Hand-over after the visit: battery walking robot

The customer supplies a large toy brand that reopens its terms every year. They need a battery-powered toy robot, a standing figure for children of three and up, at 100,000 a year. Next season's colours must come from the same tools, and nothing may need measuring or adjusting on the line.

**What it does.** One switch starts a fixed show, with no remote control. The robot walks forward on hard indoor floors at 25 mm/s or more. It then spins its upper body through any number of whole turns, at 50 turns a minute or more, and faces front again before it walks on. It plays sounds, and face, chest and shoulders light up. The child can swing each arm at least 75 degrees forward and back, and it stays there.

**Size and supply.** About 300 mm tall and no more than 650 g with cells. It stands in the brand's existing carton, 350 high, 250 wide and 140 deep, wherever its legs have stopped. It runs on three AA cells (4.5 V), behind a cover that opens only with a tool.

**Rough play.**
- A 70 N pull on an arm, the head or a foot; 20 N across or backward on a foot is everyday use.
- A 50 N thumb press on the face or the chest light.
- 40 N leaned on one heel.
- 3 N m forcing an arm past its limit.
- Being held fast, or twisted at the waist, while it runs.
- Standing on a 10 degree slope, wherever the legs have stopped.

Toy safety rules for this age apply.

**Our side.** We are an injection moulder with a hand assembly line. The toolroom wants moulds that open in one straight line, with side movements only where nothing else works. Core pins thinner than 3 mm stay under 20 mm long.

**Design reasoning**

Axes: x to the robot's left, y to its back, z up from the floor. Sizes in mm.

## What the brief asks of the mechanism

The worst load is the tug on a foot. The ankle hangs 113 below the hip, and whatever rocks the leg sits close above it. At 18 from the hip pin, 70 N at the ankle becomes 70 × 113 / 18 = 440 N on the crank. The legs therefore need a skeleton, and their shells can be covers.

The slope sets the footprint. With the centre of mass estimated at 150 high, 10 degrees moves its line by 150 × tan 10° = 26.

## Decisions

**1. Shuffle, don't step.** A robot that lifts a foot must balance on the other. Each boot's inner edge lies about 6 from the middle plane, so on the slope the body would have to lean some 32 sideways. Instead both feet stay down on rollers that turn forward only. One foot rolls ahead while the other grips and pushes. In each boot the rollers are 70.5 apart. At full stride the support still reaches about 36 ahead of the waist axis and 34 behind it, against the 26 needed.

**2. One motor, two directions.** A second motor for the waist needs its own reduction. The gearbox is 49 wide, and two make 98 in a chest that is 96 outside. So one 130-size motor walks the toy when it runs forward and spins the chest when it runs backward. It stands in the chest and turns a shaft down the waist axis, with 1:1 mitre gears to a crank across the hips. In reverse a pawl locks the crank, the shaft stands still, and the gearbox carries the chest round it.

**3. Everything electric above the waist.** Cells in the pelvis would need sliding contacts at an endless joint. With cells, board, motor, speaker and lamps in chest, head and arms, no wire crosses the waist.

**4. A cam finds the front.** A position sensor would need a target and setting. Instead, a sprung plunger in the chest runs on a one-lobed cam on the waist spigot. In reverse it rides up a gentle 120 degree ramp. Forward, it stops against a steep one. A spring brakes the crank so that the chest comes round first: 18 N on two collars of 3.5 mean radius, at friction 0.13, gives 0.016 N m, against about 0.008 for the greased waist.

**5. Reduction and torque.** Four spur stages, 8:28, 10:30, 10:32 and 10:38, give 127.7:1. At 7,000 to 8,400 rpm the output turns at 55 to 66 rpm. Walking takes an estimated 0.037 N m, against 0.04 in continuous running: 0.016 of it goes to the crank's brake and 0.009 to those in the toes. A crank spring of 25 N would make it 0.043. Only 8% is in hand on an estimate, so the walking torque must be measured before release; if it is over 0.04, the crank needs a softer spring. A toothed clutch protects the train when the toy is held: 14 N × 5.5 mm × 1.5 for its 45 degree flanks with friction = 0.12 N m. The steep cam ramp lets go at an estimated 0.21 N m, so the clutch slips before the motor can twist the chest off front, yet a child can.

**6. Legs as parallelograms.** Two opposed eccentrics of 1.6 throw rock the drive links by asin(1.6 / 18) = 5 degrees each way, a foot stroke of 20. A guide link 20 behind each keeps the boot level. Both are acetal with an H section, 10 deep at the hip. The ABS hip frame has a crank boss of 11.4 and front hip bosses of 7.6, tied by a web of 2.45.

**7. Feet.** Tyres of 14 stand about 1.7 below the sole. A 12-tooth ratchet can lose up to 14π / 12 = 3.7 a stroke, so a crank turn advances at least 2 × (20 − 3.7) = 33. At 55 rpm that is 30 mm/s. Free rollers would run off a slope when the robot faces downhill, where 5.4 N × sin 10° = 0.94 N pulls. The toes then carry most of the weight, so a spring of 10 N presses each toe roller against its boot. At friction 0.13, on mean radii of 1.65 and 2.0, it holds 10 × 0.13 × 3.65 / 7 = 0.68 N at the tyres, or 1.36 N for both feet. Walking pays 0.68 N × 40 mm × 2 / 2π = 0.009 N m for it.

**8. Shoulders.** A flanged 17 mm peg is trapped between the chest halves. An O-ring gives the friction that holds a pose, and a lug stops the arm at 90 degrees each way. At 3 N m the lug takes 3 / 0.0119 = 250 N on a face of 4.9 × 2.6, or 20 MPa. The peg's 7.5 bore passes a finished lamp lead, plug first.

**9. Wiring that can't be swapped.** Supply, motor, speaker and lamps each have their own connector series. Only the four lamp leads can still change places, which damages nothing but can change which light stays on. The slide switch breaks the positive lead, and a resettable fuse and a guard against reversed cells are to follow on the board, but aren't in the model yet.

## How the pieces are made

- **Shells:** ABS, moulded. Torso and head split front to back, limbs inner to outer, so that bosses and bearing seats open with the mould. Sculpted skins are 1.3, leg covers 1.2, bearing walls 1.6, draft mostly 0.7 degrees. Screw pilots stop at 19.
- **Lenses:** PC, moulded. The reflector is plated ABS.
- **Gears and bearings:** the spur gears alternate acetal and nylon, so unlike plastics mesh. Only the waist spigot and clutch hub need slides.
- **Tyres:** TPE, moulded.
- **Shafts:** 3 mm hexagon steel, cut to length, with one face ground back where hubs are keyed; the hip pins are cut from 3 mm spring steel wire. A key in each mitre gear and eccentric then fits one way only, and nobody has to time the legs.
- **Contacts and springs:** stamped nickel-plated steel; coiled wire.
- **Bought:** motor, speaker, switch, LEDs, connectors, dowel pins, O-rings, screws, and an M2.5 insert for the battery door, which is opened often.

## Assembly and service

1. Build the clutch on its shaft, load and close the gearbox, strap on the motor.
2. Add spigot, thrust washer and mitre gear from below.
3. Close the hip frame round crank, brake spring, ratchet wheel and pawl.
4. Close each boot round its rollers, toe spring and links, then the leg covers round the drive link.
5. Hang the legs, press on the eccentrics, close the pelvis.
6. Build head and arms with their leads. Fit contacts, switch, board and plunger to the chest back, and panel, dome and reflector to the chest front.
7. Lay gearbox, head and arms in the open chest back, plug in, screw on the front.
8. Fit cells, test both modes, fit the door.

Cells change through the door with one captive screw. Four screws open the chest.

## Check against the brief

| Target | Verdict |
|---|---|
| About 300 tall, carton | Met: 300 high, 210 wide, 124 deep at full stride |
| 650 g | Budget 475 g; the pieces add up to an estimated 550 g. Under the limit either way; weigh first shots |
| Walk 25 mm/s | 30 calculated; to be tested |
| One switch, sound, lights | To be tested: a programmed controller on the board is to run motor, speaker and three LEDs, with the face LED lit whenever the switch is on; the board's circuit is not drawn yet |
| Spin 50 turns a minute | About 63 expected; to be tested |
| Faces front again | To be tested. The ramp absorbs an estimated 33 mJ and the chest brings up to 24. This rests on assumed friction, so no faster motor may be fitted |
| Arms 75 degrees, hold a pose | Range met, 90; holding to be tested |
| 10 degree slope | To be tested. Facing downhill, the two toe brakes hold an estimated 1.36 N against a pull of 0.94. This rests on assumed friction: too little lets it roll off, too much overloads the motor, so test the hold and the walking load together. Against tipping, about 7 in hand in the worst direction with arms down; to be tested with arms raised |
| 70 N on a foot | To be tested. Estimated to fail near 90 N; at 70 the hip bosses may yield locally and the crank's ends come close to yield, so the 7.6 bosses need more wall and the crank a stronger steel |
| 20 N on a foot | To be tested; well below that estimate |
| 70 N on an arm | Unsettled: the chest round the shoulder is the weak spot. Work out the bending of its socket walls before the tools are cut, and pull-test first shots |
| 70 N on the head | To be tested; probably a thin margin at the neck, where the helmet's flange and the chest's 1.6 collar are still to be calculated |
| 50 N on face and chest light | To be tested; the dome is the doubtful one: calculate its 1.2 flange and the reflector behind it, and thicken whichever falls short |
| 40 N on a heel | To be tested; 40 × 44.5 / 20 = 89 N reaches the guide link, which is estimated to hold 130 N |
| 3 N m on an arm | 20 MPa at the lug; to be tested |
| Held or twisted while running | Clutch and cam both slip; to be tested |
| Three AA cells, tool-only cover | Met; the insert's hole and the contacts' temper need a trial |
| No adjusting, new colours | Met: keyed parts, same moulds. The motor's pinion has no shoulder to stop on, so its press needs a fixed stop |
| Straight-opening moulds, thin pins under 20 | Met, with slides on two small pieces; thin pins are 19 long at most |
| Toy safety rules | To be tested |
| 100,000 a year | Not shown: cavities per mould and hand-assembly time have yet to be worked out |

design.py (build123d, millimetres) builds the pieces and their assembly, and ends with product, the parts list, where each made piece names the folder of its shop programs. Its other words: bodies: what moves as one, the first standing still; joins: how the copies of a body hold; joints: a tree, each at 0 in the pose drawn; stops: copies that meet at the end of a range; loops: pins that close a linkage; couples: gears, screws, belts and cables; followers: pushed along until they touch; rolls: how it runs on the floor; springs: their two ends; cables: drawn only; order: each copy with the way it comes from, and how far; show: about six seconds of the product at work; along: threaded on before the wire is fixed; yearly: how many are made in a year; spec: the ratings, loads, sizes and flows of such a product; drives: what moves each axis. Part 1 of 4:

FILE: design.py
"""Walking and spinning toy robot: one motor walks it when it runs forward and spins its upper body when it runs backward."""
import math
from bisect import bisect
from collections import namedtuple
from functools import cache
from itertools import accumulate

from build123d import *


# ---------------------------------------------------------------- axes and pose
WAIST_Z = 167
COLLAR_Z = 74  # above the waist
SHOULDER_X, SHOULDER_Z = 65, 52.5  # middle of a pod, from the waist
SHOULDER_TILT, SHOULDER_RANGE = 3, 90
HIP_Z, CRANK_Z, ANKLE_Z = 135, 150, 22
LINK_X, LINK_Y = 27.6, 10  # drive links hang ahead of the waist axis, guide links behind it
SPLAY = 4.3  # of the seam of leg and boot
CRANK_ANGLE = 13

# ---------------------------------------------------------------- mouldings and their screws
SKIN, COVER, WALL, RIB = 1.3, 1.2, 1.6, 1.2  # the sculpted shells, those that only cover the legs, the walls that bear, the ribs
DRAFT, PIN_DRAFT = 0.7, 0.55
RELIEF = 1.2  # height of the armour plates
LEAD_IN = 0.3
PLAY = 0.2  # of a moulded bearing, across
SNUG = 0.1  # round what lies still in a seat
PIN_SEAT, PIN_END = 0.02, 0.7  # round a steel pin in its seat, and beyond its ends: an ISO 2338 pin may be 0.5 too long
SCREW, SMALL_SCREW = (2.6, 8), (2.2, 6.5)  # thread-forming pan heads
PILOT, CLEAR, WELL, BOSS = 2.05, 2.8, 5.5, 5.2
PILOT_DEPTH = 19  # at most, so that its core pin stays stiff
SMALL_PILOT, SMALL_CLEAR, SMALL_BOSS = 1.75, 2.4, 4.6
BOSS_SPIGOT = 1.2  # a boss enters its mate so far, and locates the halves
SCREW_SEAT = BOSS_SPIGOT + WALL  # from the joint to the underside of the head

# ---------------------------------------------------------------- sculpted bodies
# A row: its place along the body, two rims, two crowns, and how square the section is (2 is an ellipse).
HELMET = [(3, -13, 13, -13, 15, 2.3), (5, -17, 17, -17, 19, 2.3), (10, -21.5, 21.5, -21, 22, 2.3), (17, -23.5, 23.5, -24, 23.5, 2.4),
          (27, -24.5, 24.5, -26, 24, 2.5), (37, -24, 24, -25.5, 23, 2.4), (45, -21.5, 21.5, -23, 20.5, 2.3), (51, -17.5, 17.5, -18.5, 16.5, 2.2),
          (55, -12, 12, -12.5, 11.5, 2.1), (57.3, -6, 6, -6, 6, 2), (58, -2.5, 2.5, -2.5, 2.5, 2)]
CHEST = [(-1, -30.5, 30.5, -30.5, 31, 2.1), (3, -31.5, 31.5, -30.5, 31.5, 2.1), (11, -38, 38, -30, 33, 2.3), (19, -43, 43, -29.5, 34, 2.5),
         (31, -46, 46, -29, 35, 2.6), (48, -47, 47, -29, 34, 2.7), (60, -46.5, 46.5, -28, 29.5, 2.8), (69, -44.5, 44.5, -24.5, 23, 2.9), (75.5, -38, 38, -19, 17, 3)]
BREAST = [(26, -46.5, 46.5, -30, 36, 2.6), (31, -47.3, 47.3, -30, 36.3, 2.6), (48, -48, 48, -30, 35.2, 2.7), (60, -47.3, 47.3, -29, 30.7, 2.9),
          (69, -46.5, 46.5, -26, 25, 3.3), (76, -45, 45, -20, 18.5, 3.8), (80, -43, 43, -13, 12, 4)]
SKIRT = [(-44, -35, 35, -26.5, 29.5, 2.4), (-33, -41, 41, -29.5, 32, 2.5), (-24, -43, 43, -31, 33.5, 2.6), (-16, -42.5, 42.5, -31.5, 33.5, 2.5),
         (-7, -39.5, 39.5, -31.5, 33, 2.3), (1, -35, 35, -31, 31.5, 2.1)]
# Leg from the hip, boot from the floor: z, front, back, inner side, outer side
THIGH = [(-40, -15, 16, 15, 45, 3), (-26, -17, 17, 14, 45.5, 3), (-10, -17, 17, 12.7, 43, 3), (4, -16, 16, 12.5, 39.3, 3), (12, -15, 15, 13, 37, 3)]
SHIN = [(-112, -26.5, 26, 11.5, 60, 3.3), (-105, -29, 28, 7.8, 63.7, 3.3), (-97, -30, 29, 5.8, 65.8, 3.3), (-85, -28, 28, 6.5, 63.5, 3.2),
        (-63, -24.5, 25, 9, 58.5, 3), (-48, -21.5, 23, 11, 55, 3), (-36, -19, 21, 12, 52, 3), (-27, -17.5, 19.5, 12.2, 49.5, 3)]
KNEE_GUARD = [(-60, -21.5, -8, 26, 45, 4), (-56, -26, -4, 22.5, 47.5, 4.2), (-46, -27.5, -1, 18.5, 49, 4.2), (-35, -27.5, 0, 16, 49, 4.2),
              (-29, -27, 0, 18, 48, 4.2), (-24, -24.5, -1, 22.5, 44.5, 4.2)]
BOOT = [(0.5, -55, 43, 9, 67, 2.9), (5, -57, 45, 6.8, 68, 2.9), (12, -56, 45, 6.8, 67.7, 2.9), (19, -52.5, 44, 8, 65.5, 2.9),
        (24, -45, 40.5, 10.5, 62.5, 2.9), (27, -34, 33, 14.5, 58, 3), (28.6, -20, 19, 20, 52, 3)]
ANKLE = [(20, -25, 24, 13, 58.5, 3.2), (30, -24.5, 23.5, 13.5, 58, 3.2), (39, -22.5, 22, 14.5, 56, 3.2)]
# Arm from the middle of its pod, forearm from the elbow: along, two rims, inner side, outer side
UPPER_ARM = [(-49, -11, 7, -1, 19, 2.4), (-43, -13, 10.5, -5, 19.5, 2.5), (-35, -13.5, 12.5, -7.5, 18, 2.6), (-27, -13.5, 13, -9.7, 15.2, 2.6), (-18, -13, 13, -10.5, 12, 2.6)]
FOREARM = [(-16, -1, 7, 3, 13, 2.4), (-13, -8, 14, -1.5, 19.5, 2.8), (-5, -13.5, 18.5, -4.3, 24, 3), (5, -16, 19.5, -5, 27, 2.8),
           (18, -18.5, 19.5, -5.5, 31, 2.5), (30, -19, 19, -5, 34, 2.3), (41, -18.5, 18.5, -4, 34.5, 2.2)]
ELBOW, ELBOW_BEND = (-2.5, -50), 35  # the forearm points so far below level
CUFF, CUFF_X, CUFF_R = 38, 15, 15.5
ARM_SEAM = (-25, -60, 12)  # between these two heights the seam swings so far outward
GRIP, GRIP_R = (46, 3.5), 21  # the fingers curl round this line, from the elbow and from the pod's middle
FINGERS = [(-34, 15, 12.5, 0.1), (-17, 14.5, 14.3, 0.2), (0, 13.5, 15, 0.4), (17, 12, 15, 0.8), (33, 10.5, 14.8, 1.1), (46, 9.5, 14.4, 1.3),
           (55, 8, 13.8, 1.3), (61, 5.5, 13, 1), (64, 2.4, 12, 0.5)]  # angle, thickness, half height, depth of the grooves
THUMB_TIP, THUMB_D, THUMB_RISE = (8, 51, 1.5), 10.6, 11
POD = [(-17.3, 0), (-17.3, 17.8), (-14.4, 18.2), (-14, 26.5, 5), (-6, 28.4, 20), (0, 28.6), (11.5, 28.2, 7), (17, 22, 5), (17.6, 18.7), (19.2, 17.5, 1), (19.8, 0)]  # along the axis, radius
POD_ROOM = [(-15.3, 0), (-15.3, 16.3), (-13, 16.6), (-12.7, 25.4, 3.8), (-6, 27.1, 20), (0, 27.3), (10.8, 26.9, 5.8), (15.8, 21.4, 4), (16.4, 17.7), (18, 16.5), (18.5, 0)]
EAR = [(17, 0), (17, 16.7), (24.6, 15, 1), (25.4, 8.2), (27.6, 7.2, 0.8), (28, 0)]
EAR_ROOM = [(15, 0), (15, 14.6), (23.1, 13.5), (23.9, 6.9), (25.3, 5.9), (25.5, 0)]
KNEE_DISC = [(-8, 0), (-8, 18.8), (1.4, 15.8, 0.8), (1.7, 12.8), (3.2, 11.5, 1), (3.9, 0)]
KNEE_DISC_ROOM = [(-12, 0), (-12, 18), (-0.2, 14.3), (0.1, 12), (1.7, 10.6), (2.3, 0)]

# ---------------------------------------------------------------- outlines on those bodies
# A third number rounds the corner. An outline that starts on the middle line is one half.
VISOR_WINDOW = [(0, 36.6), (6.8, 37, 1.5), (11.2, 41.3, 1.5), (17.4, 40, 3), (18.4, 28, 20), (15.5, 15.5, 12), (8, 10.5, 1.5), (0, 10.5)]
VISOR_FACET = [(0, 45), (18.5, 45), (7, 8), (0, 8)]
FACE_RIM = [(0, 39.3), (7, 39.6, 2), (11, 44, 2), (19.3, 44, 3), (21, 28, 20), (18.3, 12.5, 12), (9.3, 5.4, 1), (0, 5.4)]
CREST = [(0, 42), (6.8, 42.8, 4), (12, 51.5, 2), (11.5, 62), (0, 62)]
CREST_NOTCH = [(0, 47), (3.7, 47, 0.6), (3, 55, 0.6), (0, 55)]
CHIN = [(0, 12), (7.9, 12), (8.6, 4.2, 0.6), (0, 4.2)]
CHIN_SEAM = [(7.5, 13), (8.3, 13), (9.1, 3.6), (8.3, 3.6)]
EAR_Z, NECK_D = 28, 34
SHOULDER_CAP = [(39.6, 68, 2), (38.2, 78.5, 2.5), (26, 78.8, 2), (22.3, 72)]
BREASTPLATE = [(13.6, 62.8, 12), (4.8, 57.5, 2.5), (4.8, 52.2, 1.2), (15.2, 50, 12), (23.2, 43.7, 10), (25.2, 34, 15), (25.4, 29.4, 0.6), (36.5, 31.5, 8),
               (43, 44.4, 6), (46, 48.7), (54, 49), (54, 65), *SHOULDER_CAP]
PANEL = [(0, 60.9), (3.5, 61, 8), (9, 64.8, 15), (16, 71.8, 0.5), (21.3, 71.8, 0.5), (13.2, 63.4, 12), (4, 57.9, 2.5), (4, 51.5, 1.6), (14.8, 49.3, 12), (22.6, 43.2, 10),
         (24.5, 34, 15), (24.7, 18.9, 1), (18, 10.2, 1), (21, 6.1, 1), (29.5, 11.8, 0.8), (32, 11.3, 0.8), (26, 4.3, 1), (19, 3.6, 1.5), (11.6, 9.8, 12), (0, 10.6)]
PANEL_BACKING = [(0, 74), (24, 74), (16, 62), (24, 48), (27, 34), (27.5, 15), (39, 13.5), (32, 1), (0, 1)]  # the wall steps in behind the panel
PANEL_DEPTH, PANEL_EDGE = 1.2, 18.2  # under the chest's surface, and ahead of the parting
CHEST_TAB = [(25.5, 18.4, 0.5), (19.1, 10.2, 0.6), (21.2, 7.2, 0.6), (29.1, 12.5, 0.5)]
COLLAR_STEP = [(0, 68), (10.5, 68), (14.7, 72.5), (14.7, 77), (0, 77)]
CHEST_MARKS, CHEST_MARK = [(29.5, 52), (36, 52)], (5, 7)
DOME_Z, DOME_D, DOME_TOP = 33, 32, 42
BELT = [(0, -23), (20.8, -21.3, 2), (26.2, -12, 2), (39, -8.8), (50, -7), (50, -47), (0, -47)]
SKIRT_HEM = [(0, -40.6), (11, -39.3, 20), (26.3, -32.3, 60), (39.5, -26.3, 8), (48, -19), (48, -50), (0, -50)]
BUCKLE = [(0, -14.3), (6.8, -14.3, 2.5), (11.8, -45), (0, -45)]
WAISTBAND = [(0, -6.4), (14, -5.6, 40), (26, -1.5), (26, 3), (0, 3)]
HIP_PLATE = [(35, -2.4), (41, -3.8, 2), (46, -14, 1.5), (43, -19, 1), (38, -19)]
HIP_PLATE_SIDE = [(-8, -1), (8, -1), (12, -14, 3), (9, -21), (-9, -21), (-12, -14, 3)]
THIGH_TOP, KNEE_TOP, SHIN_TOP = 7.5, -26, -30
SHIN_PANEL = [(-8, -39, 4), (9, -39, 4), (15, -91, 4), (-14, -91, 4)]
SHIN_HEM = [(-40, -99), (-28, -103.2, 8), (-20, -107, 12), (10, -107, 20), (24, -103, 20), (40, -99), (40, -120), (-40, -120)]
KNEE, KNEE_LEAN = (56, -52), 13
KNEE_BORDER = [(15, -28), (15.5, -42, 30), (22.5, -62.5, 6), (47.5, -62.5, 6), (51, -45, 30), (50, -28)]
SOLE_Z, ANKLE_TOP = 1.5, 36
SOLE_RIM = [(-62, 10.3), (-47, 10.8, 20), (-30, 14, 30), (-8, 22, 20), (20, 22, 20), (50, 17), (50, -2), (-62, -2)]
TOE_CAP = [(0, 15.3), (13, 15, 1), (21, 8), (21, -2), (0, -2)]
POD_WINDOWS, POD_WINDOW_W = [(41, 27.5), (-29, 17.5)], 14  # angle above the front, and length
POD_BAR = [(-8.3, 0), (-8.3, 3, 0.6), (1.2, 3.2), (1.3, 2.4), (8.5, 2.2, 0.8), (8.5, 0)]
POD_DENT, POD_DENT_X, POD_DENT_WALL = (-32.8, -26.2, -2.7, 2.7, 2), -8.5, 1  # at the inner end of the bar: outline, floor, and the wall behind it
POD_STUD = (8, 18.5, -2.3, 2.3, 2)
ELBOW_GUARD, ELBOW_RING = [(-6, -31, 3), (7, -31, 3), (8, -50), (-9, -50)], 9.5
FOREARM_PLATE, FOREARM_STUD = [(-6, 6, 4), (7, 6, 4), (10, 31, 4), (-10, 31, 4)], (0, 26)
CUFF_BAND, TRIM = 5.5, 0.6  # width of the band at the wrist; its height, and that of the knee guard's border

# ---------------------------------------------------------------- where the halves are screwed
HELMET_SCREWS = [(0, 48.5), (0, 4.6)]
CHEST_SCREWS = [(35.2, 65), (-35.2, 65), (25, 8.5), (-25, 8.5)]
PELVIS_SCREWS = [(19, -8), (-19, -8), (36, -15.5), (-36, -15.5)]  # the outer bosses also shut the crank and its eccentrics in
PELVIS_JOINT = 6  # their bosses meet so far ahead of the parting
POD_SCREWS, POD_SEAT = [(8.3, 10.4), (-8.3, -10.4)], 1.4
ARM_SCREWS = [(-1, -41), (-22, -64)]
LEG_SCREWS = [(-23, -37), (-22.5, -82), (18.6, -62)]
BOOT_SCREWS = [(-52.5, 6), (18, 6)]
FRAME_SCREWS = [(-14.2, 9.8), (14.8, 9.8), (0, -13)]
PANEL_SCREWS = [(0, 56), (15.5, 16.5), (-15.5, 16.5)]

# ---------------------------------------------------------------- waist, from the seam
SPIGOT_D = 18
WASHER_Z, WASHER_T, WASHER_D = -0.3, 0.9, 28
LAND, LAND_D = 0.1, 22  # chest and pelvis meet the washer on flat rings, which stand so far out of their drafted faces
GATE_AT, GATE_D = (22, 0), 4  # a pad of the same height, clear of the washer, on which the gate is cut
DECK_Z = 13  # top of the upper bearing deck
CAM_WALL = (15.3, 16.6)  # two walls under the deck shut the cam off from the wires
LOBE_Z, LOBE_T, LOBE_R, LOBE_RISE = 2.6, 3, 11.4, 3.2
STEEP_RAMP, GENTLE_RAMP = 38, 120  # the slope of the one, and the arc of the other
SPIGOT_NECK, SPIGOT_FOOT = 10, 13.6
NECK_Z = (-6.8, -5.4, -3)  # underside of the foot, of the neck and of the tube
DETENT = (4.6, 7.3, 4)  # width of the nose, length to the spring, height
DETENT_FORK = (7, 3.6, 13.9)  # width, start and end: it guides the plunger on both sides of the spring
DETENT_POCKET_END = 28.9
# 1.8 to 13 N. Greased, the steep ramp lets go at 0.21 N m and takes up 33 mJ, where the chest brings up to 24 at full speed; the gentle one asks 0.04 N m
DETENT_SPRING = dict(wire=0.6, outer=4, active_coils=8, free_length=10.7, fitted_length=10.2)

# ---------------------------------------------------------------- gearbox, from the waist
HEX = 3  # across the flats of the central shaft and the crank
HEX_GRIP, HEX_PLAY = 0.04, 0.1  # the hexagon carries the torque and each hub is shut in between shoulders, so its light press only places it
FLAT, MITRE_KEY, CAM_KEY = 0.45, (6, 11), -2  # one face is ground back at the ends: a key in each hub goes on one way only, and stops on the step
HEX_SEAT = 7.5  # in the clutch hub
JOURNAL = 6
PIN, GEAR_PIN = 2, 18
STAGES = [(0.5, 8, 28), (0.5, 10, 30), (0.5, 10, 32), (0.6, 10, 38)]  # module, pinion, wheel: 127.7 to 1
STAGE_WAYS = [150, -135, -35, 10]  # from each wheel to its pinion
SHIFT, BACKLASH, CENTRE_PLAY = 0.4, 0.06, 0.03
ADDENDA, DEDENDUM = [(0.9, 1), (0.95, 1.1), (0.95, 1.1), (0.95, 1.1)], 1.3  # of pinion and wheel: the contact ratios stay over 1.15 with all play taken up
GEAR_PLAY, HUB_PLAY = 0.06, 0.1  # on the steel pins, and round the clutch hub
GEAR_Z = [(29.4, 32, 34), (26.8, 29.6, 31.6), (22, 27, 29.2)]  # compound gears: underside, step, top
PINION_Z = (31.6, 36)
CLUTCH_Z = (15.5, 19.9, 22.3, 25.8, 29)  # journal, disc, gear, top of the gear, end of the shaft
CLUTCH_R, CLUTCH_TEETH, CLUTCH_TOOTH = 7.2, 8, 0.8
CLUTCH_SPRING = dict(wire=0.8, outer=8, active_coils=3, free_length=10.8, fitted_length=7)  # 12 N, and 14 as it slips at 0.12 N m
CLIP_Z, HUB_TOP = 32.8, 36.8
CLIP = (5, 11, 0.7)  # DIN 6799: groove, outside, thickness
CASE, CASE_R = (-16, 33, -20.2, 13.8), 3.5
CASE_Z, CASE_WALL = (18.3, 37, 38.4), 1.4  # underside, joint, top of the lid
CASE_RIBS, CASE_BELT = (-7, 23), 26  # the chest's ribs that hold it
STRAP_X, STRAP_T = 11.2, 1.5

# ---------------------------------------------------------------- hips, legs and feet
MITRE_MODULE, MITRE_TEETH = 0.75, 16
FRAME = [(-18.5, 14, 4), (19, 14, 4), (19, 3, 4), (14, -8, 4), (14, -20.8, 4), (-14, -20.8, 4), (-14, -8, 4), (-18.5, 3, 4)]  # from the crank
FRAME_X, HUB_END = 11.6, 14
CRANK_BOSS, HIP_BOSSES = 11.4, (7.6, 6.2)  # round the crank, and round the pins of the drive links and the guide links
BOSS_LIMITS = (-13.3, 20, -20, 4.4)  # from the crank: the bosses are flat in front for the leg's cover, and on top for the pelvis's screws
FRAME_WEB = (0.75, -1.7)  # outside and inside of the web between the bosses, from the lines through their axes
THROW, CAM_D, CAM_FLANGE = 1.6, 9.4, 1.9
LINK_T, LINK_HUB, LINK_PIN, ANKLE_PIN = 3.6, 13, 3, 30
LINK_PLAY = 0.1
PIN_KEEPER = 7  # height of the leg's cross rib, on which the end of the rear hip pin moves up and down
ANKLE_X = 29.6  # middle of the ankle pins
ANKLE_WEB = [(46, ANKLE_Z + 2.5), (46, ANKLE_Z - 2.5), (70, ANKLE_Z - 11), (70, ANKLE_Z + 10), (58, ANKLE_Z + 10)]
# The links have an H section: they bear a pull of 70 N along or across the boot, and the guide link 130 N on a heel or toe
DRIVE_BAR, LINK_END = 15, 7  # widths: of the drive link at the hip; of its ankle, and of the whole guide link
DRIVE_DEPTH, GUIDE_DEPTH = (7.4, 10, 5.5), (7.5, 10, 5.5)  # of the flanges: over the hip, at the hip and at the ankle
LINK_FLANGE, LINK_WEB, LINK_EYE = 1.5, 1.2, 5
LINK_PEGS, PEG_SEAT = (-22, -70), 5
DRAG_SPRING = dict(wire=0.8, outer=5.4, active_coils=8, free_length=15.4, fitted_length=11.5)  # 18 N: it brakes the crank by 0.016 N m
RATCHET_TEETH, RATCHET_R, RATCHET_DEPTH = 12, 5.9, 1.4
PAWL_AT, PAWL_T = (9, 7.3), 2.8  # its pivot, from its wheel
PAWL_EYE, PAWL_ROOM = 4.2, 0.4  # across its eye, and the gap round that in the hip frame
PAWL = [(-8.8, -2.71), (-6.4, -1.5), (-1, -1.1), (-1, 1.3), (-6, 0.4), (-8.8, -1.2)]
BACKSTOP_X, BACKSTOP_SEAT, PAWL_PIN = -8.4, 2.7, 12  # the pin enters the wall beside its pawl so far
ROLLER_X, ROLLER_Y = 37, (-36, 34.5)  # far enough apart for a slope of 10 degrees in any pose
FOOT_PAWL_TURN = 30  # in the boots each pawl stands so much further over its wheel
TYRE_D, TYRE_W, DRUM_D, ROLLER_WHEEL, AXLE = 14, 4.5, 8.4, 3.4, 20
TYRE_STRETCH = 0.5
TOE_SPRING = dict(wire=0.5, outer=3.8, active_coils=4, free_length=7, fitted_length=4.2)  # 10 N once it has pushed its roller over to the far boss: it brakes the tyres by 0.68 N

# ---------------------------------------------------------------- shoulder, from the middle of its pod
PEG_D, PEG_END, PEG_FLANGE, PEG_FLANGE_T, PEG_LUG = 17, -16.5, 20.6, 2.6, (10, 14.3)
DOG, DOG_L, DOG_ANGLES = (5.3, 7.9, -2.3, 2.3), 3.4, (35, 145, 210, 330)  # they key the peg to the arm, one way only; with lug and stops they bear 70 N at the hand
STOP_T, STOP_START, PEG_FLOOR = 4.4, 9.4, 2.4
BULKHEAD_Z = -25.2  # it closes the pod's ring over the upper arm
ARM_ROOT = [(10.2, BULKHEAD_Z), (10.3, -30), (11.3, -35), (13, -35), (13, BULKHEAD_Z)]  # under it the walls thicken along the seam, for a pull of 70 N
POD_RIB, POD_RIB_ANGLE = [(8.6, -16), (8.6, -12.6), (25, -1), (27.7, -1), (27.7, -16)], 25  # radius and depth: two ribs carry those walls on to the peg
PEG_BORE = 7.5  # the lamp's finished lead passes it, plug first
PEG_SCREWS, PEG_SCREW = [(0, 6), (0, -6)], (2.2, 8)
LEAD_FORK, LEAD_X = (-10.4, -8.4, 1.1, 2.3), -11.2  # one prong of the fork in which that lead is glued, and where the lead lies
SOCKET_X = (-17.6, -19.4, -21)  # face, floor of the O-ring's seat, inner face
O_RING, O_RING_SQUEEZE = 1.5, 0.25
LENS_R, LENS_W, LENS_ARC, LENS_WEB = 26.8, 17, (-55, 78), 1.4
LENS_NOTCH_W, LENS_NOTCH_X = 8, -POD_DENT_X - POD_DENT_WALL - PLAY  # both edges are notched, to clear the wall behind the dent in either pod
POD_LAMP = (-13, 0)

# ---------------------------------------------------------------- head and electrics
NECK_STEM, NECK_FLANGE = 10, 13  # half widths
NECK_WALL = 2.2
SPEAKER_Y, SPEAKER_Z = 19.5, 27
CLAMP_X, CLAMP_Y, CLAMP_T = 17.2, 7, 1.5
VISOR_SCREWS, VISOR_SEAT, VISOR_PILOT = [(14.6, 26), (-14.6, 26)], 12, 1.9  # its bosses end so far ahead of the parting
VISOR_LEDGE = 1.8
VISOR_BACK, VISOR_EDGE = 2.3, 14.8  # under the helmet's surface, and ahead of the parting
LED_D, LED_LEAD = 5, 1.27
DOME_SEAT, DOME_FLANGE = 30.6, 1.2  # ahead of the parting
REFLECTOR_EARS, REFLECTOR_LAMP, REFLECTOR_T = 24.5, 27.6, 2
CELL_D, CELL_L = 14.3, 50.3  # AA; the bay takes the largest of IEC LR6, 14.5 x 50.5
CELL_Y, CELL_Z, CELL_PITCH = 23.3, 43.5, 14.9
BAY, BAY_Y = (-26.6, 26.6, 21, 66), 16
PACK, PACK_Y = (-30.2, 30.2, 11.8, 69), 32.4
DOOR, DOOR_T, DOOR_TABS, DOOR_SCREW = (-28.5, 28.5, 12.4, 65.9), 1.5, (-14, 14), (0, 16.6)
DOOR_THREAD, INSERT = (2.5, 6), (3.5, 4)  # an M2.5 screw in a brass insert, since the door is opened often
RETAINER = (2.1, 5, 0.5)  # bore, diameter, thickness: it springs into the roots of the M2.5 thread, and keeps the screw in the door
CONTACT_X, CONTACT_T, CONTACT_W, CONTACT_H, CONTACT_TAG = 27.7, 0.46, 11, 12.5, (3.2, 5.5)
TAG_BEND, TAG_ROOT, BRIDGE_TAG = 60, 1.1, 6  # each tag is bent over behind the bay's floor: angle, start of the bend, and place on a bridge
DIMPLE_D, DIMPLE_H = 2.6, 0.5  # it reaches the shortest pip of an LR6 cell, but not a reversed cell, and centres a spring
CONTACT_HOLE = (1, -3.9)  # for the wire: diameter, and place on the tag
CELL_SPRING = dict(wire=0.5, outer=4.8, active_coils=3.5, free_length=7.2, fitted_length=4.6)
SWITCH_AT, SWITCH_Y, SWITCH_HOLES, SWITCH_TRAVEL = (-34.3, 36), 14, 19, 3.5  # it stands upright beside the bay
BOARD_AT, BOARD, BOARD_T = (0, 9.4, 54.5), (60, 23), 1.6  # middle of its underside
BOARD_HOLES = [(-26, 7.5), (26, -7.5)]
SOCKETS = {"supply": (-25.3, -7.1), "right lamp": (-26, -0.5), "chest lamp": (-17.5, -7.5), "speaker": (-18, 7.5), "eye lamp": (-10.5, 7.5),
           "motor": (26, 7.5), "left lamp": (26, 0.5)}
# Two-pole connectors: pitch, the socket's body and its mouth, their middle from the row of pins, height with the plug, pin, its tail, hole in the board
Series = namedtuple("Series", "pitch body mouth middle top pin tail hole")
XH = Series(2.5, (7.4, 5.75, 7), (5.8, 4.2), -0.525, 9.8, 0.64, 3.4, 1)  # JST XH
PH = Series(2, (5.9, 4.5, 6), (4.8, 3.3), -0.55, 7.8, 0.5, 3.4, 0.75)  # JST PH
ZH = Series(1.5, (4.5, 3.5, 4.5), (3.5, 2.5), -0.45, 5.6, 0.45, 3.4, 0.73)  # JST ZH
PICOBLADE = Series(1.25, (4.25, 3.2, 4.2), (3.2, 2.2), 0.45, 5.5, 0.32, 2.3, 0.5)  # Molex PicoBlade
LAMP_LEADS = [name for name in SOCKETS if name.endswith("lamp")]
SERIES = {"supply": XH, "motor": ZH, "speaker": PICOBLADE, **dict.fromkeys(LAMP_LEADS, PH)}  # a lead fits only a socket of its own kind
WIRE = 0.9  # 28 AWG

# ---------------------------------------------------------------- the 130 motor and the speaker, as sold
DC_MOTOR_D = 20.1  # can diameter
DC_MOTOR_FLATS = [15.1]  # thickness over the can's flats; none if it is round
DC_MOTOR_BODY = 25  # length of the can and its end cap
DC_MOTOR_CAP = 5  # length of the end cap
DC_MOTOR_TABS = 3  # length of the terminals behind it
DC_MOTOR_SHAFT = 2  # shaft diameter, round
DC_MOTOR_SHAFT_L = 9  # shaft's end from the front
DC_MOTOR_BOSS = 6.1  # boss round the shaft, diameter
DC_MOTOR_BOSS_H = 1.6  # boss height
DC_MOTOR_SCREWS = []  # threads in the front from the middle, along x; none if it is clamped
DC_MOTOR_THREAD = 0  # their thread
DC_MOTOR_VENTS = []  # cooling windows in the can, height; none if closed
SPEAKER_D = 28  # outside diameter
SPEAKER_H = 5  # depth over all
SPEAKER_RIM = 2  # width of the gasket on the rim
SPEAKER_RIM_H = 0.6  # gasket thickness
SPEAKER_TRAY = 2.6  # basket depth, rim to floor
SPEAKER_FLOOR = 22  # diameter of the basket's floor
SPEAKER_CUP = 13.5  # magnet cup diameter
SPEAKER_VENT = 2.2  # vents in the floor


# ================================================================ modelling helpers
def tan(degrees):
    return math.tan(math.radians(degrees))


def polar(radius, degrees, start=(0, 0)):
    return start[0] + radius * math.cos(math.radians(degrees)), start[1] + radius * math.sin(math.radians(degrees))


TOP, FRONT, SIDE = Plane.XY, Plane.XZ, Plane.YZ  # heights run up, toward the front, and toward the robot's left
FORE = Plane((0, *ELBOW), x_dir=(0, *polar(1, 90 + ELBOW_BEND)), z_dir=(1, 0, 0))  # across the forearm, along it, outward
# A half shell is its skin less its room. What is round on both sides of the parting is solid, and cored by hollow.
Shell = namedtuple("Shell", "skin room solid hollow", defaults=[None, None])


def mirrored(outline):
    return [(-p[0], *p[1:]) for p in outline[::-1]]


def whole(half):
    """An outline from its half. It is arched over the middle line unless it crosses that square."""
    first, last = ([(*p, 200)] if p[1] != q[1] else [] for p, q in ((half[0], half[1]), (half[-1], half[-2])))
    return first + half[1:-1] + last + mirrored(half[1:-1])


def box(u0, u1, v0, v1, radius=0):
    return [(u0, v0, radius), (u1, v0, radius), (u1, v1, radius), (u0, v1, radius)]


def around(at, width, height, radius=0):
    return box(at[0] - width / 2, at[0] + width / 2, at[1] - height / 2, at[1] + height / 2, radius)


def contour(outline, grow=0.0):
    """The closed wire through an outline's corners, rounded where they give a radius, and moved outward by grow."""
    points = [Vector(p[0], p[1]) for p in outline]
    way = math.copysign(1, sum(a.cross(b).Z for a, b in zip(points, points[1:] + points[:1])))
    corners = []
    for k, p in enumerate(points):
        before, after = p - points[k - 1], points[(k + 1) % len(points)] - p
        a, b = before.normalized(), after.normalized()
        turn = math.atan2(a.cross(b).Z, a.dot(b))
        corner = p + (a + b).cross(Vector(0, 0, way)) * (grow / (1 + a.dot(b)))
        radius, lead = outline[k][2] if len(outline[k]) > 2 else 0, abs(math.tan(turn / 2))
        if radius:
            radius = max(min(radius, 0.45 * min(before.length, after.length) / lead) + grow * way * math.copysign(1, turn), 0.1)
            corners.append((corner - a * radius * lead, corner + (b - a).normalized() * radius * (1 / math.cos(turn / 2) - 1), corner + b * radius * lead))
        else:
            corners.append((corner,))
    edges = []
    for corner, following in zip(corners, corners[1:] + corners[:1]):
        if len(corner) > 1:
            edges.append(Edge.make_three_point_arc(*corner))
        edges.append(Edge.make_line(corner[-1], following[0]))
    return Wire(edges)


def pad(plane, outline, start, end, draft=DRAFT, true=None, grow=0.0):
    """An outline extruded between two heights over a plane. It narrows toward end by its draft, and has its true size at start, or at the height true."""
    true, way = start if true is None else true, math.copysign(1, end - start)
    first, last = (plane.offset(h) * contour(outline, grow - tan(draft) * (h - true) * way) for h in (start, end))
    return Solid.make_loft([first, last], ruled=True) if draft else Solid.extrude(Face(first), plane.z_dir * (end - start))


def turned(profile, plane=TOP):
    """A profile (along, radius) revolved about a plane's normal."""
    sketch = Plane(plane.origin, x_dir=plane.z_dir, z_dir=plane.z_dir.cross(plane.x_dir))
    return Solid.revolve(Face(sketch * contour(profile)), 360, Axis(plane.origin, plane.z_dir))


def standing(plane, at, start, end):
    return Plane(plane.from_local_coords((*at, start)), x_dir=plane.x_dir * 0.6 + plane.y_dir * 0.8, z_dir=plane.z_dir * math.copysign(1, end - start))


def post(plane, at, diameter, tip, root, bore=0.0, draft=DRAFT):
    """A round boss that widens from its tip to its root. A bore in it has a lead-in, and its true size 3 further in."""
    length, outer = abs(root - tip), diameter / 2
    inside = [(length, 0), (0, 0)]
    if bore:
        depth = min(length - 0.2, PILOT_DEPTH)
        inside = [(length, 0), (depth, 0), *((z, bore / 2 + (3 - z) * tan(PIN_DRAFT)) for z in (depth, LEAD_IN)), (0, bore / 2 + LEAD_IN)]
    return turned([(0, outer), (length, outer + length * tan(draft)), *inside], standing(plane, at, tip, root))


def hole(plane, at, diameter, mouth, floor, lead=LEAD_IN, draft=0.0):
    """What a core pin leaves: a hole with a lead-in at its mouth, and its true size at its floor."""
    depth, radius = abs(floor - mouth), diameter / 2
    wide = radius + depth * tan(draft)
    entry = [(-0.2, wide + lead + 0.2), (lead, wide)] if lead else [(-0.2, wide)]
    return turned([(-0.2, 0), *entry, (depth, radius), (depth, 0)], standing(plane, at, mouth, floor))


def blend(rows, count):
    """Rows at even steps, on smooth curves that pass through the given ones and never overshoot them."""
    steps = [math.hypot(b[0] - a[0], max(abs(v - u) for u, v in zip(a[1:5], b[1:5]))) for a, b in zip(rows, rows[1:])]
    rates = [[(v - u) / h for u, v in zip(a, b)] for a, b, h in zip(rows, rows[1:], steps)]
    slopes = [rates[0], *([2 * p * q / (p + q) if p * q > 0 else 0 for p, q in zip(a, b)] for a, b in zip(rates, rates[1:])), rates[-1]]
    run, out = [0, *accumulate(steps)], []
    for i in range(count):
        s = i * run[-1] / (count - 1)
        k = min(bisect(run, s), len(steps)) - 1
        t, h = (s - run[k]) / steps[k], steps[k]
        out.append([(1 + 2 * t) * (1 - t) ** 2 * a + t * (1 - t) ** 2 * h * p + t * t * (3 - 2 * t) * b + t * t * (t - 1) * h * q
                    for a, b, p, q in zip(rows[k], rows[k + 1], slopes[k], slopes[k + 1])])
    return out


def sunk(rows, depth):
    """The rows of the surface that lies depth under the given one; a negative depth lies over it."""
    fine, out = blend(rows, 601), []
    first, last = rows[0][0] + 0.97 * depth, rows[-1][0] - 0.97 * depth
    for row in fine[::25]:
        at = first + (row[0] - rows[0][0]) * (last - first) / (rows[-1][0] - rows[0][0])
        near = [(r, math.sqrt(depth ** 2 - (r[0] - at) ** 2)) for r in fine if abs(r[0] - at) < abs(depth)]
        sizes = [max(r[i] + reach for r, reach in near) if (i % 2 == 1) == (depth > 0) else min(r[i] - reach for r, reach in near) for i in range(1, 5)]
        out.append((at, *sizes, row[5]))
    return out


def section(row, side, plane, seam, past):
    """One half of a row's outline. It leans in from the parting for draft, and runs on behind the parting by past."""
    at, low, high, power = row[0], row[1], row[2], row[5]
    rims = [seam(plane.from_local_coords((u, at, 0)).Z) for u in (low, high)]
    rise = side * (row[4 if side > 0 else 3] - sum(rims) / 2) + past
    lean = min(3 * tan(DRAFT) * rise / (high - low), 0.3)

    def width(h):
        return (1 - lean * h) * max(1 - h ** power, 0) ** (1 / power)

    fine = []
    for k in range(201):
        h = math.sin(k * math.pi / 200) ** (2 / power) if 0 < k < 200 else 0
        u = math.copysign(width(h), 100 - k) / width(past / rise) / 2
        fine.append(Vector((low + high) / 2 + u * (high - low), at, sum(rims) / 2 + u * (rims[1] - rims[0]) + side * (rise * h - past)))
    run = [0, *accumulate((b - a).length for a, b in zip(fine, fine[1:]))]
    spots = [(bisect(run, s := run[-1] * k / 14) - 1, s) for k in range(1, 14)]
    points = [fine[0], *(fine[i] + (fine[i + 1] - fine[i]) * ((s - run[i]) / (run[i + 1] - run[i])) for i, s in spots), fine[-1]]
    ways = [(b - a).normalized() * (run[-1] / 14) for a, b in (fine[:2], fine[-2:])]
    return plane * Wire([Edge.make_spline(points, ways, parameters=list(range(15)), scale=False), Edge.make_line(points[-1], points[0])])


def flat_seam(z):
    return 0


def leg_seam(z):
    return LINK_X - z * tan(SPLAY)


def boot_seam(z):
    return leg_seam(z - HIP_Z)


def arm_seam(z):
    top, bottom, out = ARM_SEAM
    return out * math.sin(math.pi / 2 * min(max((top - z) / (top - bottom), 0), 1))


def body(rows, side, depth=0.0, plane=FRONT, seam=flat_seam, past=2.0):
    """The half of a sculpted body on one side of its parting, or of the body that lies depth under its surface."""
    return Solid.make_loft([section(row, side, plane, seam, past + depth / 10) for row in blend(sunk(rows, depth) if depth else rows, 15)])


def beyond(side, seam=None):
    """All that lies on the other side of a parting: between front and back, or between left and right along a seam."""
    if seam is None:
        return pad(FRONT, around((0, 0), 400, 400), 0, -side * 150, 0)
    with BuildPart() as other:
        with BuildSketch(FRONT):
            with BuildLine():
                top, bottom = (seam(200), 200), (seam(-200), -200)
                if seam is arm_seam:
                    swing = [(seam(z), z) for z in range(ARM_SEAM[0], ARM_SEAM[1] - 1, -5)]
                    Line(top, swing[0])
                    Spline(*swing)
                    Line(swing[-1], bottom)
                else:
                    Line(top, bottom)
                Polyline(bottom, (-side * 200, -200), (-side * 200, 200), top)
            make_face()
        extrude(amount=200, both=True)
    return other.part


def bosses(plane, side, places, joint, spigot=BOSS_SPIGOT):
    """The bosses inside a half. Screws go in from side -1, whose bosses have sockets; those of side +1 enter them."""
    out = []
    for at in places:
        level = joint(at[1])
        if side > 0:
            out.append(post(plane, at, BOSS, level - spigot, level + 45, PILOT))
        else:
            boss = post(plane, at, WELL + 2.6, level, level - 45)
            out.append(boss - hole(plane, at, BOSS + PLAY, level, level - spigot) if spigot else boss)
    return out


def wells(plane, places, joint, seat=SCREW_SEAT):
    """The holes for the screws and their heads."""
    profile = [(0, 0), (0, CLEAR / 2), (seat, CLEAR / 2), (seat, WELL / 2), (45, WELL / 2 + (45 - seat) * tan(DRAFT)), (45, 0)]
    return [turned(profile, standing(plane, at, joint(at[1]), -100)) for at in places]


def moulding(shell):
    with BuildPart() as half:
        add(shell.skin)
        add(shell.room, mode=Mode.SUBTRACT)
        if shell.solid:
            add(shell.solid - shell.hollow)
    return half.part


def other_hand(part):
    with BuildPart() as opposite:
        add(part)
        mirror(about=SIDE, mode=Mode.REPLACE)
    return opposite.part


def tooth_ring(teeth, radii, half_angle):
    """A gear's outline. radii: root, start of the flank, tip; half_angle gives half a tooth's width at a radius."""
    root, foot, tip = radii
    flank, pitch, edges = (foot, (2 * foot + tip) / 3, tip), 360 / teeth, []
    for k in range(teeth):
        up, down = ([polar(r, k * pitch + way * half_angle(r)) for r in flank] for way in (-1, 1))
        start, end, following = (polar(root, k * pitch + a) for a in (-half_angle(foot), half_angle(foot), pitch - half_angle(foot)))
        edges += [Edge.make_three_point_arc(*up), Edge.make_line(up[2], down[2]), Edge.make_three_point_arc(*down), Edge.make_line(end, following)]
        if foot > root:
            edges += [Edge.make_line(start, up[0]), Edge.make_line(down[0], end)]
    return Face(Wire(edges))


def spur(stage, wheel):
    """Involute teeth of 20 degrees, for a stage's pinion (0), where they are shifted out, or its wheel (1)."""
    module, teeth, shift = STAGES[stage][0], STAGES[stage][1 + wheel], -SHIFT if wheel else SHIFT
    pitch = module * teeth / 2
    base, root, tip = pitch * math.cos(math.radians(20)), pitch + module * (shift - DEDENDUM), pitch + module * (shift + ADDENDA[stage][wheel])
    thick = module * (math.pi / 2 + 2 * shift * tan(20)) - BACKLASH / 2

    def involute(r):
        angle = math.acos(min(base / r, 1))
        return math.tan(angle) - angle

    return tooth_ring(teeth, (root, max(root, base), tip), lambda r: math.degrees(thick / 2 / pitch + involute(pitch) - involute(r)))


def ratchet(phase=0.0):
    pitch, root = 360 / RATCHET_TEETH, RATCHET_R - RATCHET_DEPTH
    return Face(contour([polar(r, phase + k * pitch + a) for k in range(RATCHET_TEETH) for r, a in ((root, 0), (RATCHET_R, 0), (RATCHET_R, 3))]))


def hexagon(flats):
    return [polar(flats / math.sqrt(3), 60 * k) for k in range(6)]


def hex_flat(start, end, play=0.0):
    """What is ground off a hexagon shaft between two heights."""
    return pad(TOP, box(-HEX, HEX, HEX / 2 - FLAT + play, HEX), start, end, 0)


def hex_bore(mouth, end, fit=-HEX_GRIP, key=None):
    """The seat for a hexagon shaft, with a lead-in at its mouth, and a key between two heights."""
    way = math.copysign(1, end - mouth)
    seat = pad(TOP, hexagon(HEX + fit), mouth - way, end, 0)
    return [seat - hex_flat(*key, SNUG / 2) if key else seat, hole(TOP, (0, 0), HEX - 0.2, mouth, mouth + way, 0.55)]


def gear_places():
    """From the motor to the central shaft: where each axis stands, and how far its gear is turned to be in mesh."""
    places = [((0, 0), SHAFT_ANGLE)]
    for (module, pinion, wheel), way in zip(STAGES[::-1], STAGE_WAYS[::-1]):
        at, angle = places[0]
        places.insert(0, (polar(module * (pinion + wheel) / 2 + CENTRE_PLAY, way, at), (way + 180 + (180 - (angle - way) * wheel) / pinion) % 360))
    return places


def swing(crank):
    """How far a leg has swung back when its eccentric stands at that angle."""
    y, z = polar(THROW, crank, (LINK_Y, CRANK_Z - HIP_Z))
    return math.degrees(math.atan2(z, y)) - EYE_ANGLE


SHAFT_ANGLE = 180 / MITRE_TEETH - CRANK_ANGLE % (360 / MITRE_TEETH)
(MOTOR_AT, PINION_ANGLE), *GEARS, _ = gear_places()
CASE_SCREWS = [(x, y) for x in (CASE[0] + 3.3, CASE[1] - 3.3) for y in (CASE[2] + 3.3, CASE[3] - 3.3)]
STRAP_SCREWS = [(MOTOR_AT[0] + x, MOTOR_AT[1]) for x in (-STRAP_X, STRAP_X)]
EYE_ANGLE = math.degrees(math.atan2(CRANK_Z - HIP_Z, LINK_Y))
LINK_L = HIP_Z - ANKLE_Z
ROLLER_Z = TYRE_D / 2 - LINK_L * (1 - math.cos(math.radians(swing(CRANK_ANGLE))))  # the tyres touch the floor at this stride
PAWL_PINS = [polar(math.hypot(*PAWL_AT), math.degrees(math.atan2(*PAWL_AT[::-1])) + FOOT_PAWL_TURN, (y, ROLLER_Z)) for y in ROLLER_Y]
CELL_ZS = [CELL_Z + k * CELL_PITCH for k in (-1, 0, 1)]
CONTACTS = [(-1, CELL_ZS[0], 0), (1, CELL_ZS[2], 0), (1, CELL_Z - CELL_PITCH / 2, CELL_PITCH), (-1, CELL_Z + CELL_PITCH / 2, CELL_PITCH)]  # end of the bay, height, span
SWITCH_SCREWS = [(SWITCH_AT[0], SWITCH_AT[1] + way * SWITCH_HOLES / 2) for way in (1, -1)]
PEG_BACK = SOCKET_X[2] - 0.3 - PEG_FLANGE_T
GEAR_PIN_Z = CASE_Z[1] + 0.4 - PIN_END - GEAR_PIN
BACKSTOP_END = WALL - FRAME_X - BACKSTOP_SEAT
SOLE_T = SOLE_Z + SKIN
MITRE_BACK = FRAME_X - WALL
CRANK_END = LINK_X + LINK_T / 2 + PLAY + CAM_FLANGE
SHAFT_Z = (CRANK_Z - WAIST_Z + 4.5, CLUTCH_Z[4])
CENTRAL_FLATS = [(-1, CRANK_Z - WAIST_Z + MITRE_KEY[1] - SHAFT_Z[0])]  # along each shaft, from its start
CRANK_FLATS = [(-1, CRANK_END - LINK_X - CAM_KEY), (CRANK_END + MITRE_KEY[0], 2 * CRANK_END + 1)]

# ================================================================ head: origin on the collar
@cache
def helmet_shell(side):
    def under_neck(z):
        return pad(FRONT, box(-30, 30, -9, z), side * 30, -side * 30, true=0)

    ears = [Plane((0, 0, EAR_Z), x_dir=(0, side, 0), z_dir=(hand, 0, 0)) for hand in (1, -1)]
    neck, speaker = Plane(Vector(), x_dir=(0, side, 0), z_dir=(0, 0, 1)), (0, SPEAKER_Z)
    under = -WALL - SNUG
    stem = [(0, 2), (NECK_STEM, 2), (NECK_STEM, under - 0.15), (NECK_FLANGE, under - 0.15), (NECK_FLANGE, under - NECK_WALL), (0, under - NECK_WALL)]
    with BuildPart() as skin:
        add(body(HELMET, side))
        add(pad(FRONT, whole(CREST), -side * 3, side * 30) & body(HELMET, side, -1.4))
        if side > 0:
            add(pad(FRONT, whole(FACE_RIM), 3, 30, true=18) & body(HELMET, side, -0.6))
            add(pad(FRONT, whole(CHIN), 3, 30, true=20) & body(HELMET, side, -1.2))
            add(pad(FRONT, whole(CREST_NOTCH), 30, 5, true=16) - body(HELMET, side, -0.2), mode=Mode.SUBTRACT)
            add([pad(FRONT, outline, 30, 6, true=18) - body(HELMET, side, 0.25) for outline in (CHIN_SEAM, mirrored(CHIN_SEAM))], mode=Mode.SUBTRACT)
        add([turned(EAR, ear) for ear in ears])
        for hand in (1, -1):  # two nicks in each ear
            for z in (EAR_Z - 2, EAR_Z + 3):
                add(pad(FRONT, around((hand * 28, z), 3, 1.6), side * 9, side * 3), mode=Mode.SUBTRACT)
        add(turned([(-0.3, 0), (-0.3, NECK_D / 2 + 0.2), (4.5, NECK_D / 2 - 1.4), (8, NECK_D / 2 - 1.4), (8, 0)], neck) - under_neck(0))
        add(pad(FRONT, whole(stem), -side * 2.5, side * NECK_STEM, true=0))
        if side > 0:
            add(pad(FRONT, whole(VISOR_WINDOW), 30, 8, true=20) - body(HELMET, side, VISOR_BACK + SNUG), mode=Mode.SUBTRACT)
            add([post(FRONT, at, SMALL_BOSS + 0.3, VISOR_SEAT, 30) for at in VISOR_SCREWS], mode=Mode.SUBTRACT)
            add([hole(FRONT, at, SMALL_CLEAR, VISOR_SEAT, VISOR_SEAT - WALL - 1, 0) for at in VISOR_SCREWS], mode=Mode.SUBTRACT)
        else:
            add(wells(FRONT, HELMET_SCREWS, flat_seam), mode=Mode.SUBTRACT)
            grille = [speaker] + [polar(r, 360 * k / n, speaker) for r, n in ((4.7, 6), (9.4, 12)) for k in range(n)]
            add([post(FRONT, at, 2.6, -SPEAKER_Y - 0.5, -30) for at in grille], mode=Mode.SUBTRACT)
    with BuildPart() as room:
        add(body(HELMET, side, SKIN))
        add([turned(EAR_ROOM, ear) for ear in ears])
        add(turned([(1, 0), (1, NECK_D / 2 - 2.2), (9, NECK_D / 2 - 3.2), (9, 0)], neck) - under_neck(WALL))
        add(pad(FRONT, box(NECK_WALL - NECK_STEM, NECK_STEM - NECK_WALL, -6, 6), -side * 3, side * (NECK_STEM - WALL), true=0))
        add(beyond(side))
        add(bosses(FRONT, side, HELMET_SCREWS, flat_seam), mode=Mode.SUBTRACT)
        if side > 0:
            add(pad(FRONT, box(-2, 2, 1.2, 3.2), 25, 0, true=0), mode=Mode.SUBTRACT)  # it ties the lower boss to the neck
            # the visor lies on a ledge all round, and its bosses in two cups
            add(pad(FRONT, whole(VISOR_WINDOW), VISOR_SEAT - 1, 31, -DRAFT, true=16, grow=RIB) - body(HELMET, side, VISOR_BACK + SNUG + SKIN), mode=Mode.SUBTRACT)
            add(pad(FRONT, whole(VISOR_WINDOW), 6, 28, true=18, grow=-VISOR_LEDGE))
            add([post(FRONT, at, SMALL_BOSS + 2.6, VISOR_SEAT - WALL, 32) for at in VISOR_SCREWS], mode=Mode.SUBTRACT)
        else:
            rim = SPEAKER_D / 2
            seat = [(-2, rim + 0.4), (-2, rim + 1.4), (12, rim + 1.6), (12, rim - 2.3), (0, rim - 2), (0, rim + SNUG)]
            add(turned(seat, standing(FRONT, speaker, -SPEAKER_Y, -40)), mode=Mode.SUBTRACT)
            add([post(FRONT, (x, SPEAKER_Z), SMALL_BOSS, -CLAMP_Y, -30, SMALL_PILOT) for x in (-CLAMP_X, CLAMP_X)], mode=Mode.SUBTRACT)
    return Shell(skin.part, room.part)


def make_helmet_front():
    return moulding(helmet_shell(1))


def make_helmet_back():
    return moulding(helmet_shell(-1))


@cache
def visor_shell():
    with BuildPart() as skin:
        window = pad(FRONT, whole(VISOR_WINDOW), 3, 30, true=20, grow=-0.3)
        add(window & body(HELMET, 1, 0.8))
        add(pad(FRONT, whole(VISOR_FACET), 4, 30, true=20) & pad(FRONT, whole(VISOR_WINDOW), 5, 31, true=20, grow=-0.7) & body(HELMET, 1, 0.3))
    with BuildPart() as room:
        add(body(HELMET, 1, VISOR_BACK))
        add(Pos(0, -VISOR_EDGE) * beyond(1))
        add([post(FRONT, at, SMALL_BOSS, VISOR_SEAT, 30, VISOR_PILOT) for at in VISOR_SCREWS], mode=Mode.SUBTRACT)
    return Shell(skin.part, room.part)


def make_visor():
    return moulding(visor_shell())


def make_speaker_clamp():
    """A bridge over the speaker that also holds the eye lamp"""
    foot = SPEAKER_Y - 1.1 - CLAMP_Y
    with BuildPart() as clamp:
        with BuildSketch():
            SlotCenterToCenter(2 * CLAMP_X, 6)
            Circle(LED_D / 2 + 1.8)
        extrude(amount=CLAMP_T)
        add(post(TOP, (0, 0), LED_D + 2.4, 3.5, 0.5))
        add([pad(TOP, around((x, 0), 1.3, 4.5), 0.5, -foot) for x in (-13, 13)])
        add(hole(TOP, (0, 0), LED_D + SNUG, 0, 5), mode=Mode.SUBTRACT)
        with Locations((-CLAMP_X, 0), (CLAMP_X, 0)):
            Hole(SMALL_CLEAR / 2)
    return clamp.part


# ================================================================ chest: origin on the waist axis, at the seam
def shoulder_place(hand):
    return Pos(hand * SHOULDER_X, 0, SHOULDER_Z) * Rot(0, -hand * SHOULDER_TILT, 0)


def shoulder_outline(hand, outline):
    """An outline given along and across a shoulder's axis, as it lies in the chest."""
    places = [(shoulder_place(hand) * Pos(hand * p[0], 0, p[1])).position for p in outline]
    return [(p.X, p.Z) for p in places]


def shoulder_axis(hand, side):
    return Plane((hand * SHOULDER_X, 0, SHOULDER_Z), x_dir=(0, side, 0), z_dir=(hand, 0, tan(SHOULDER_TILT)))
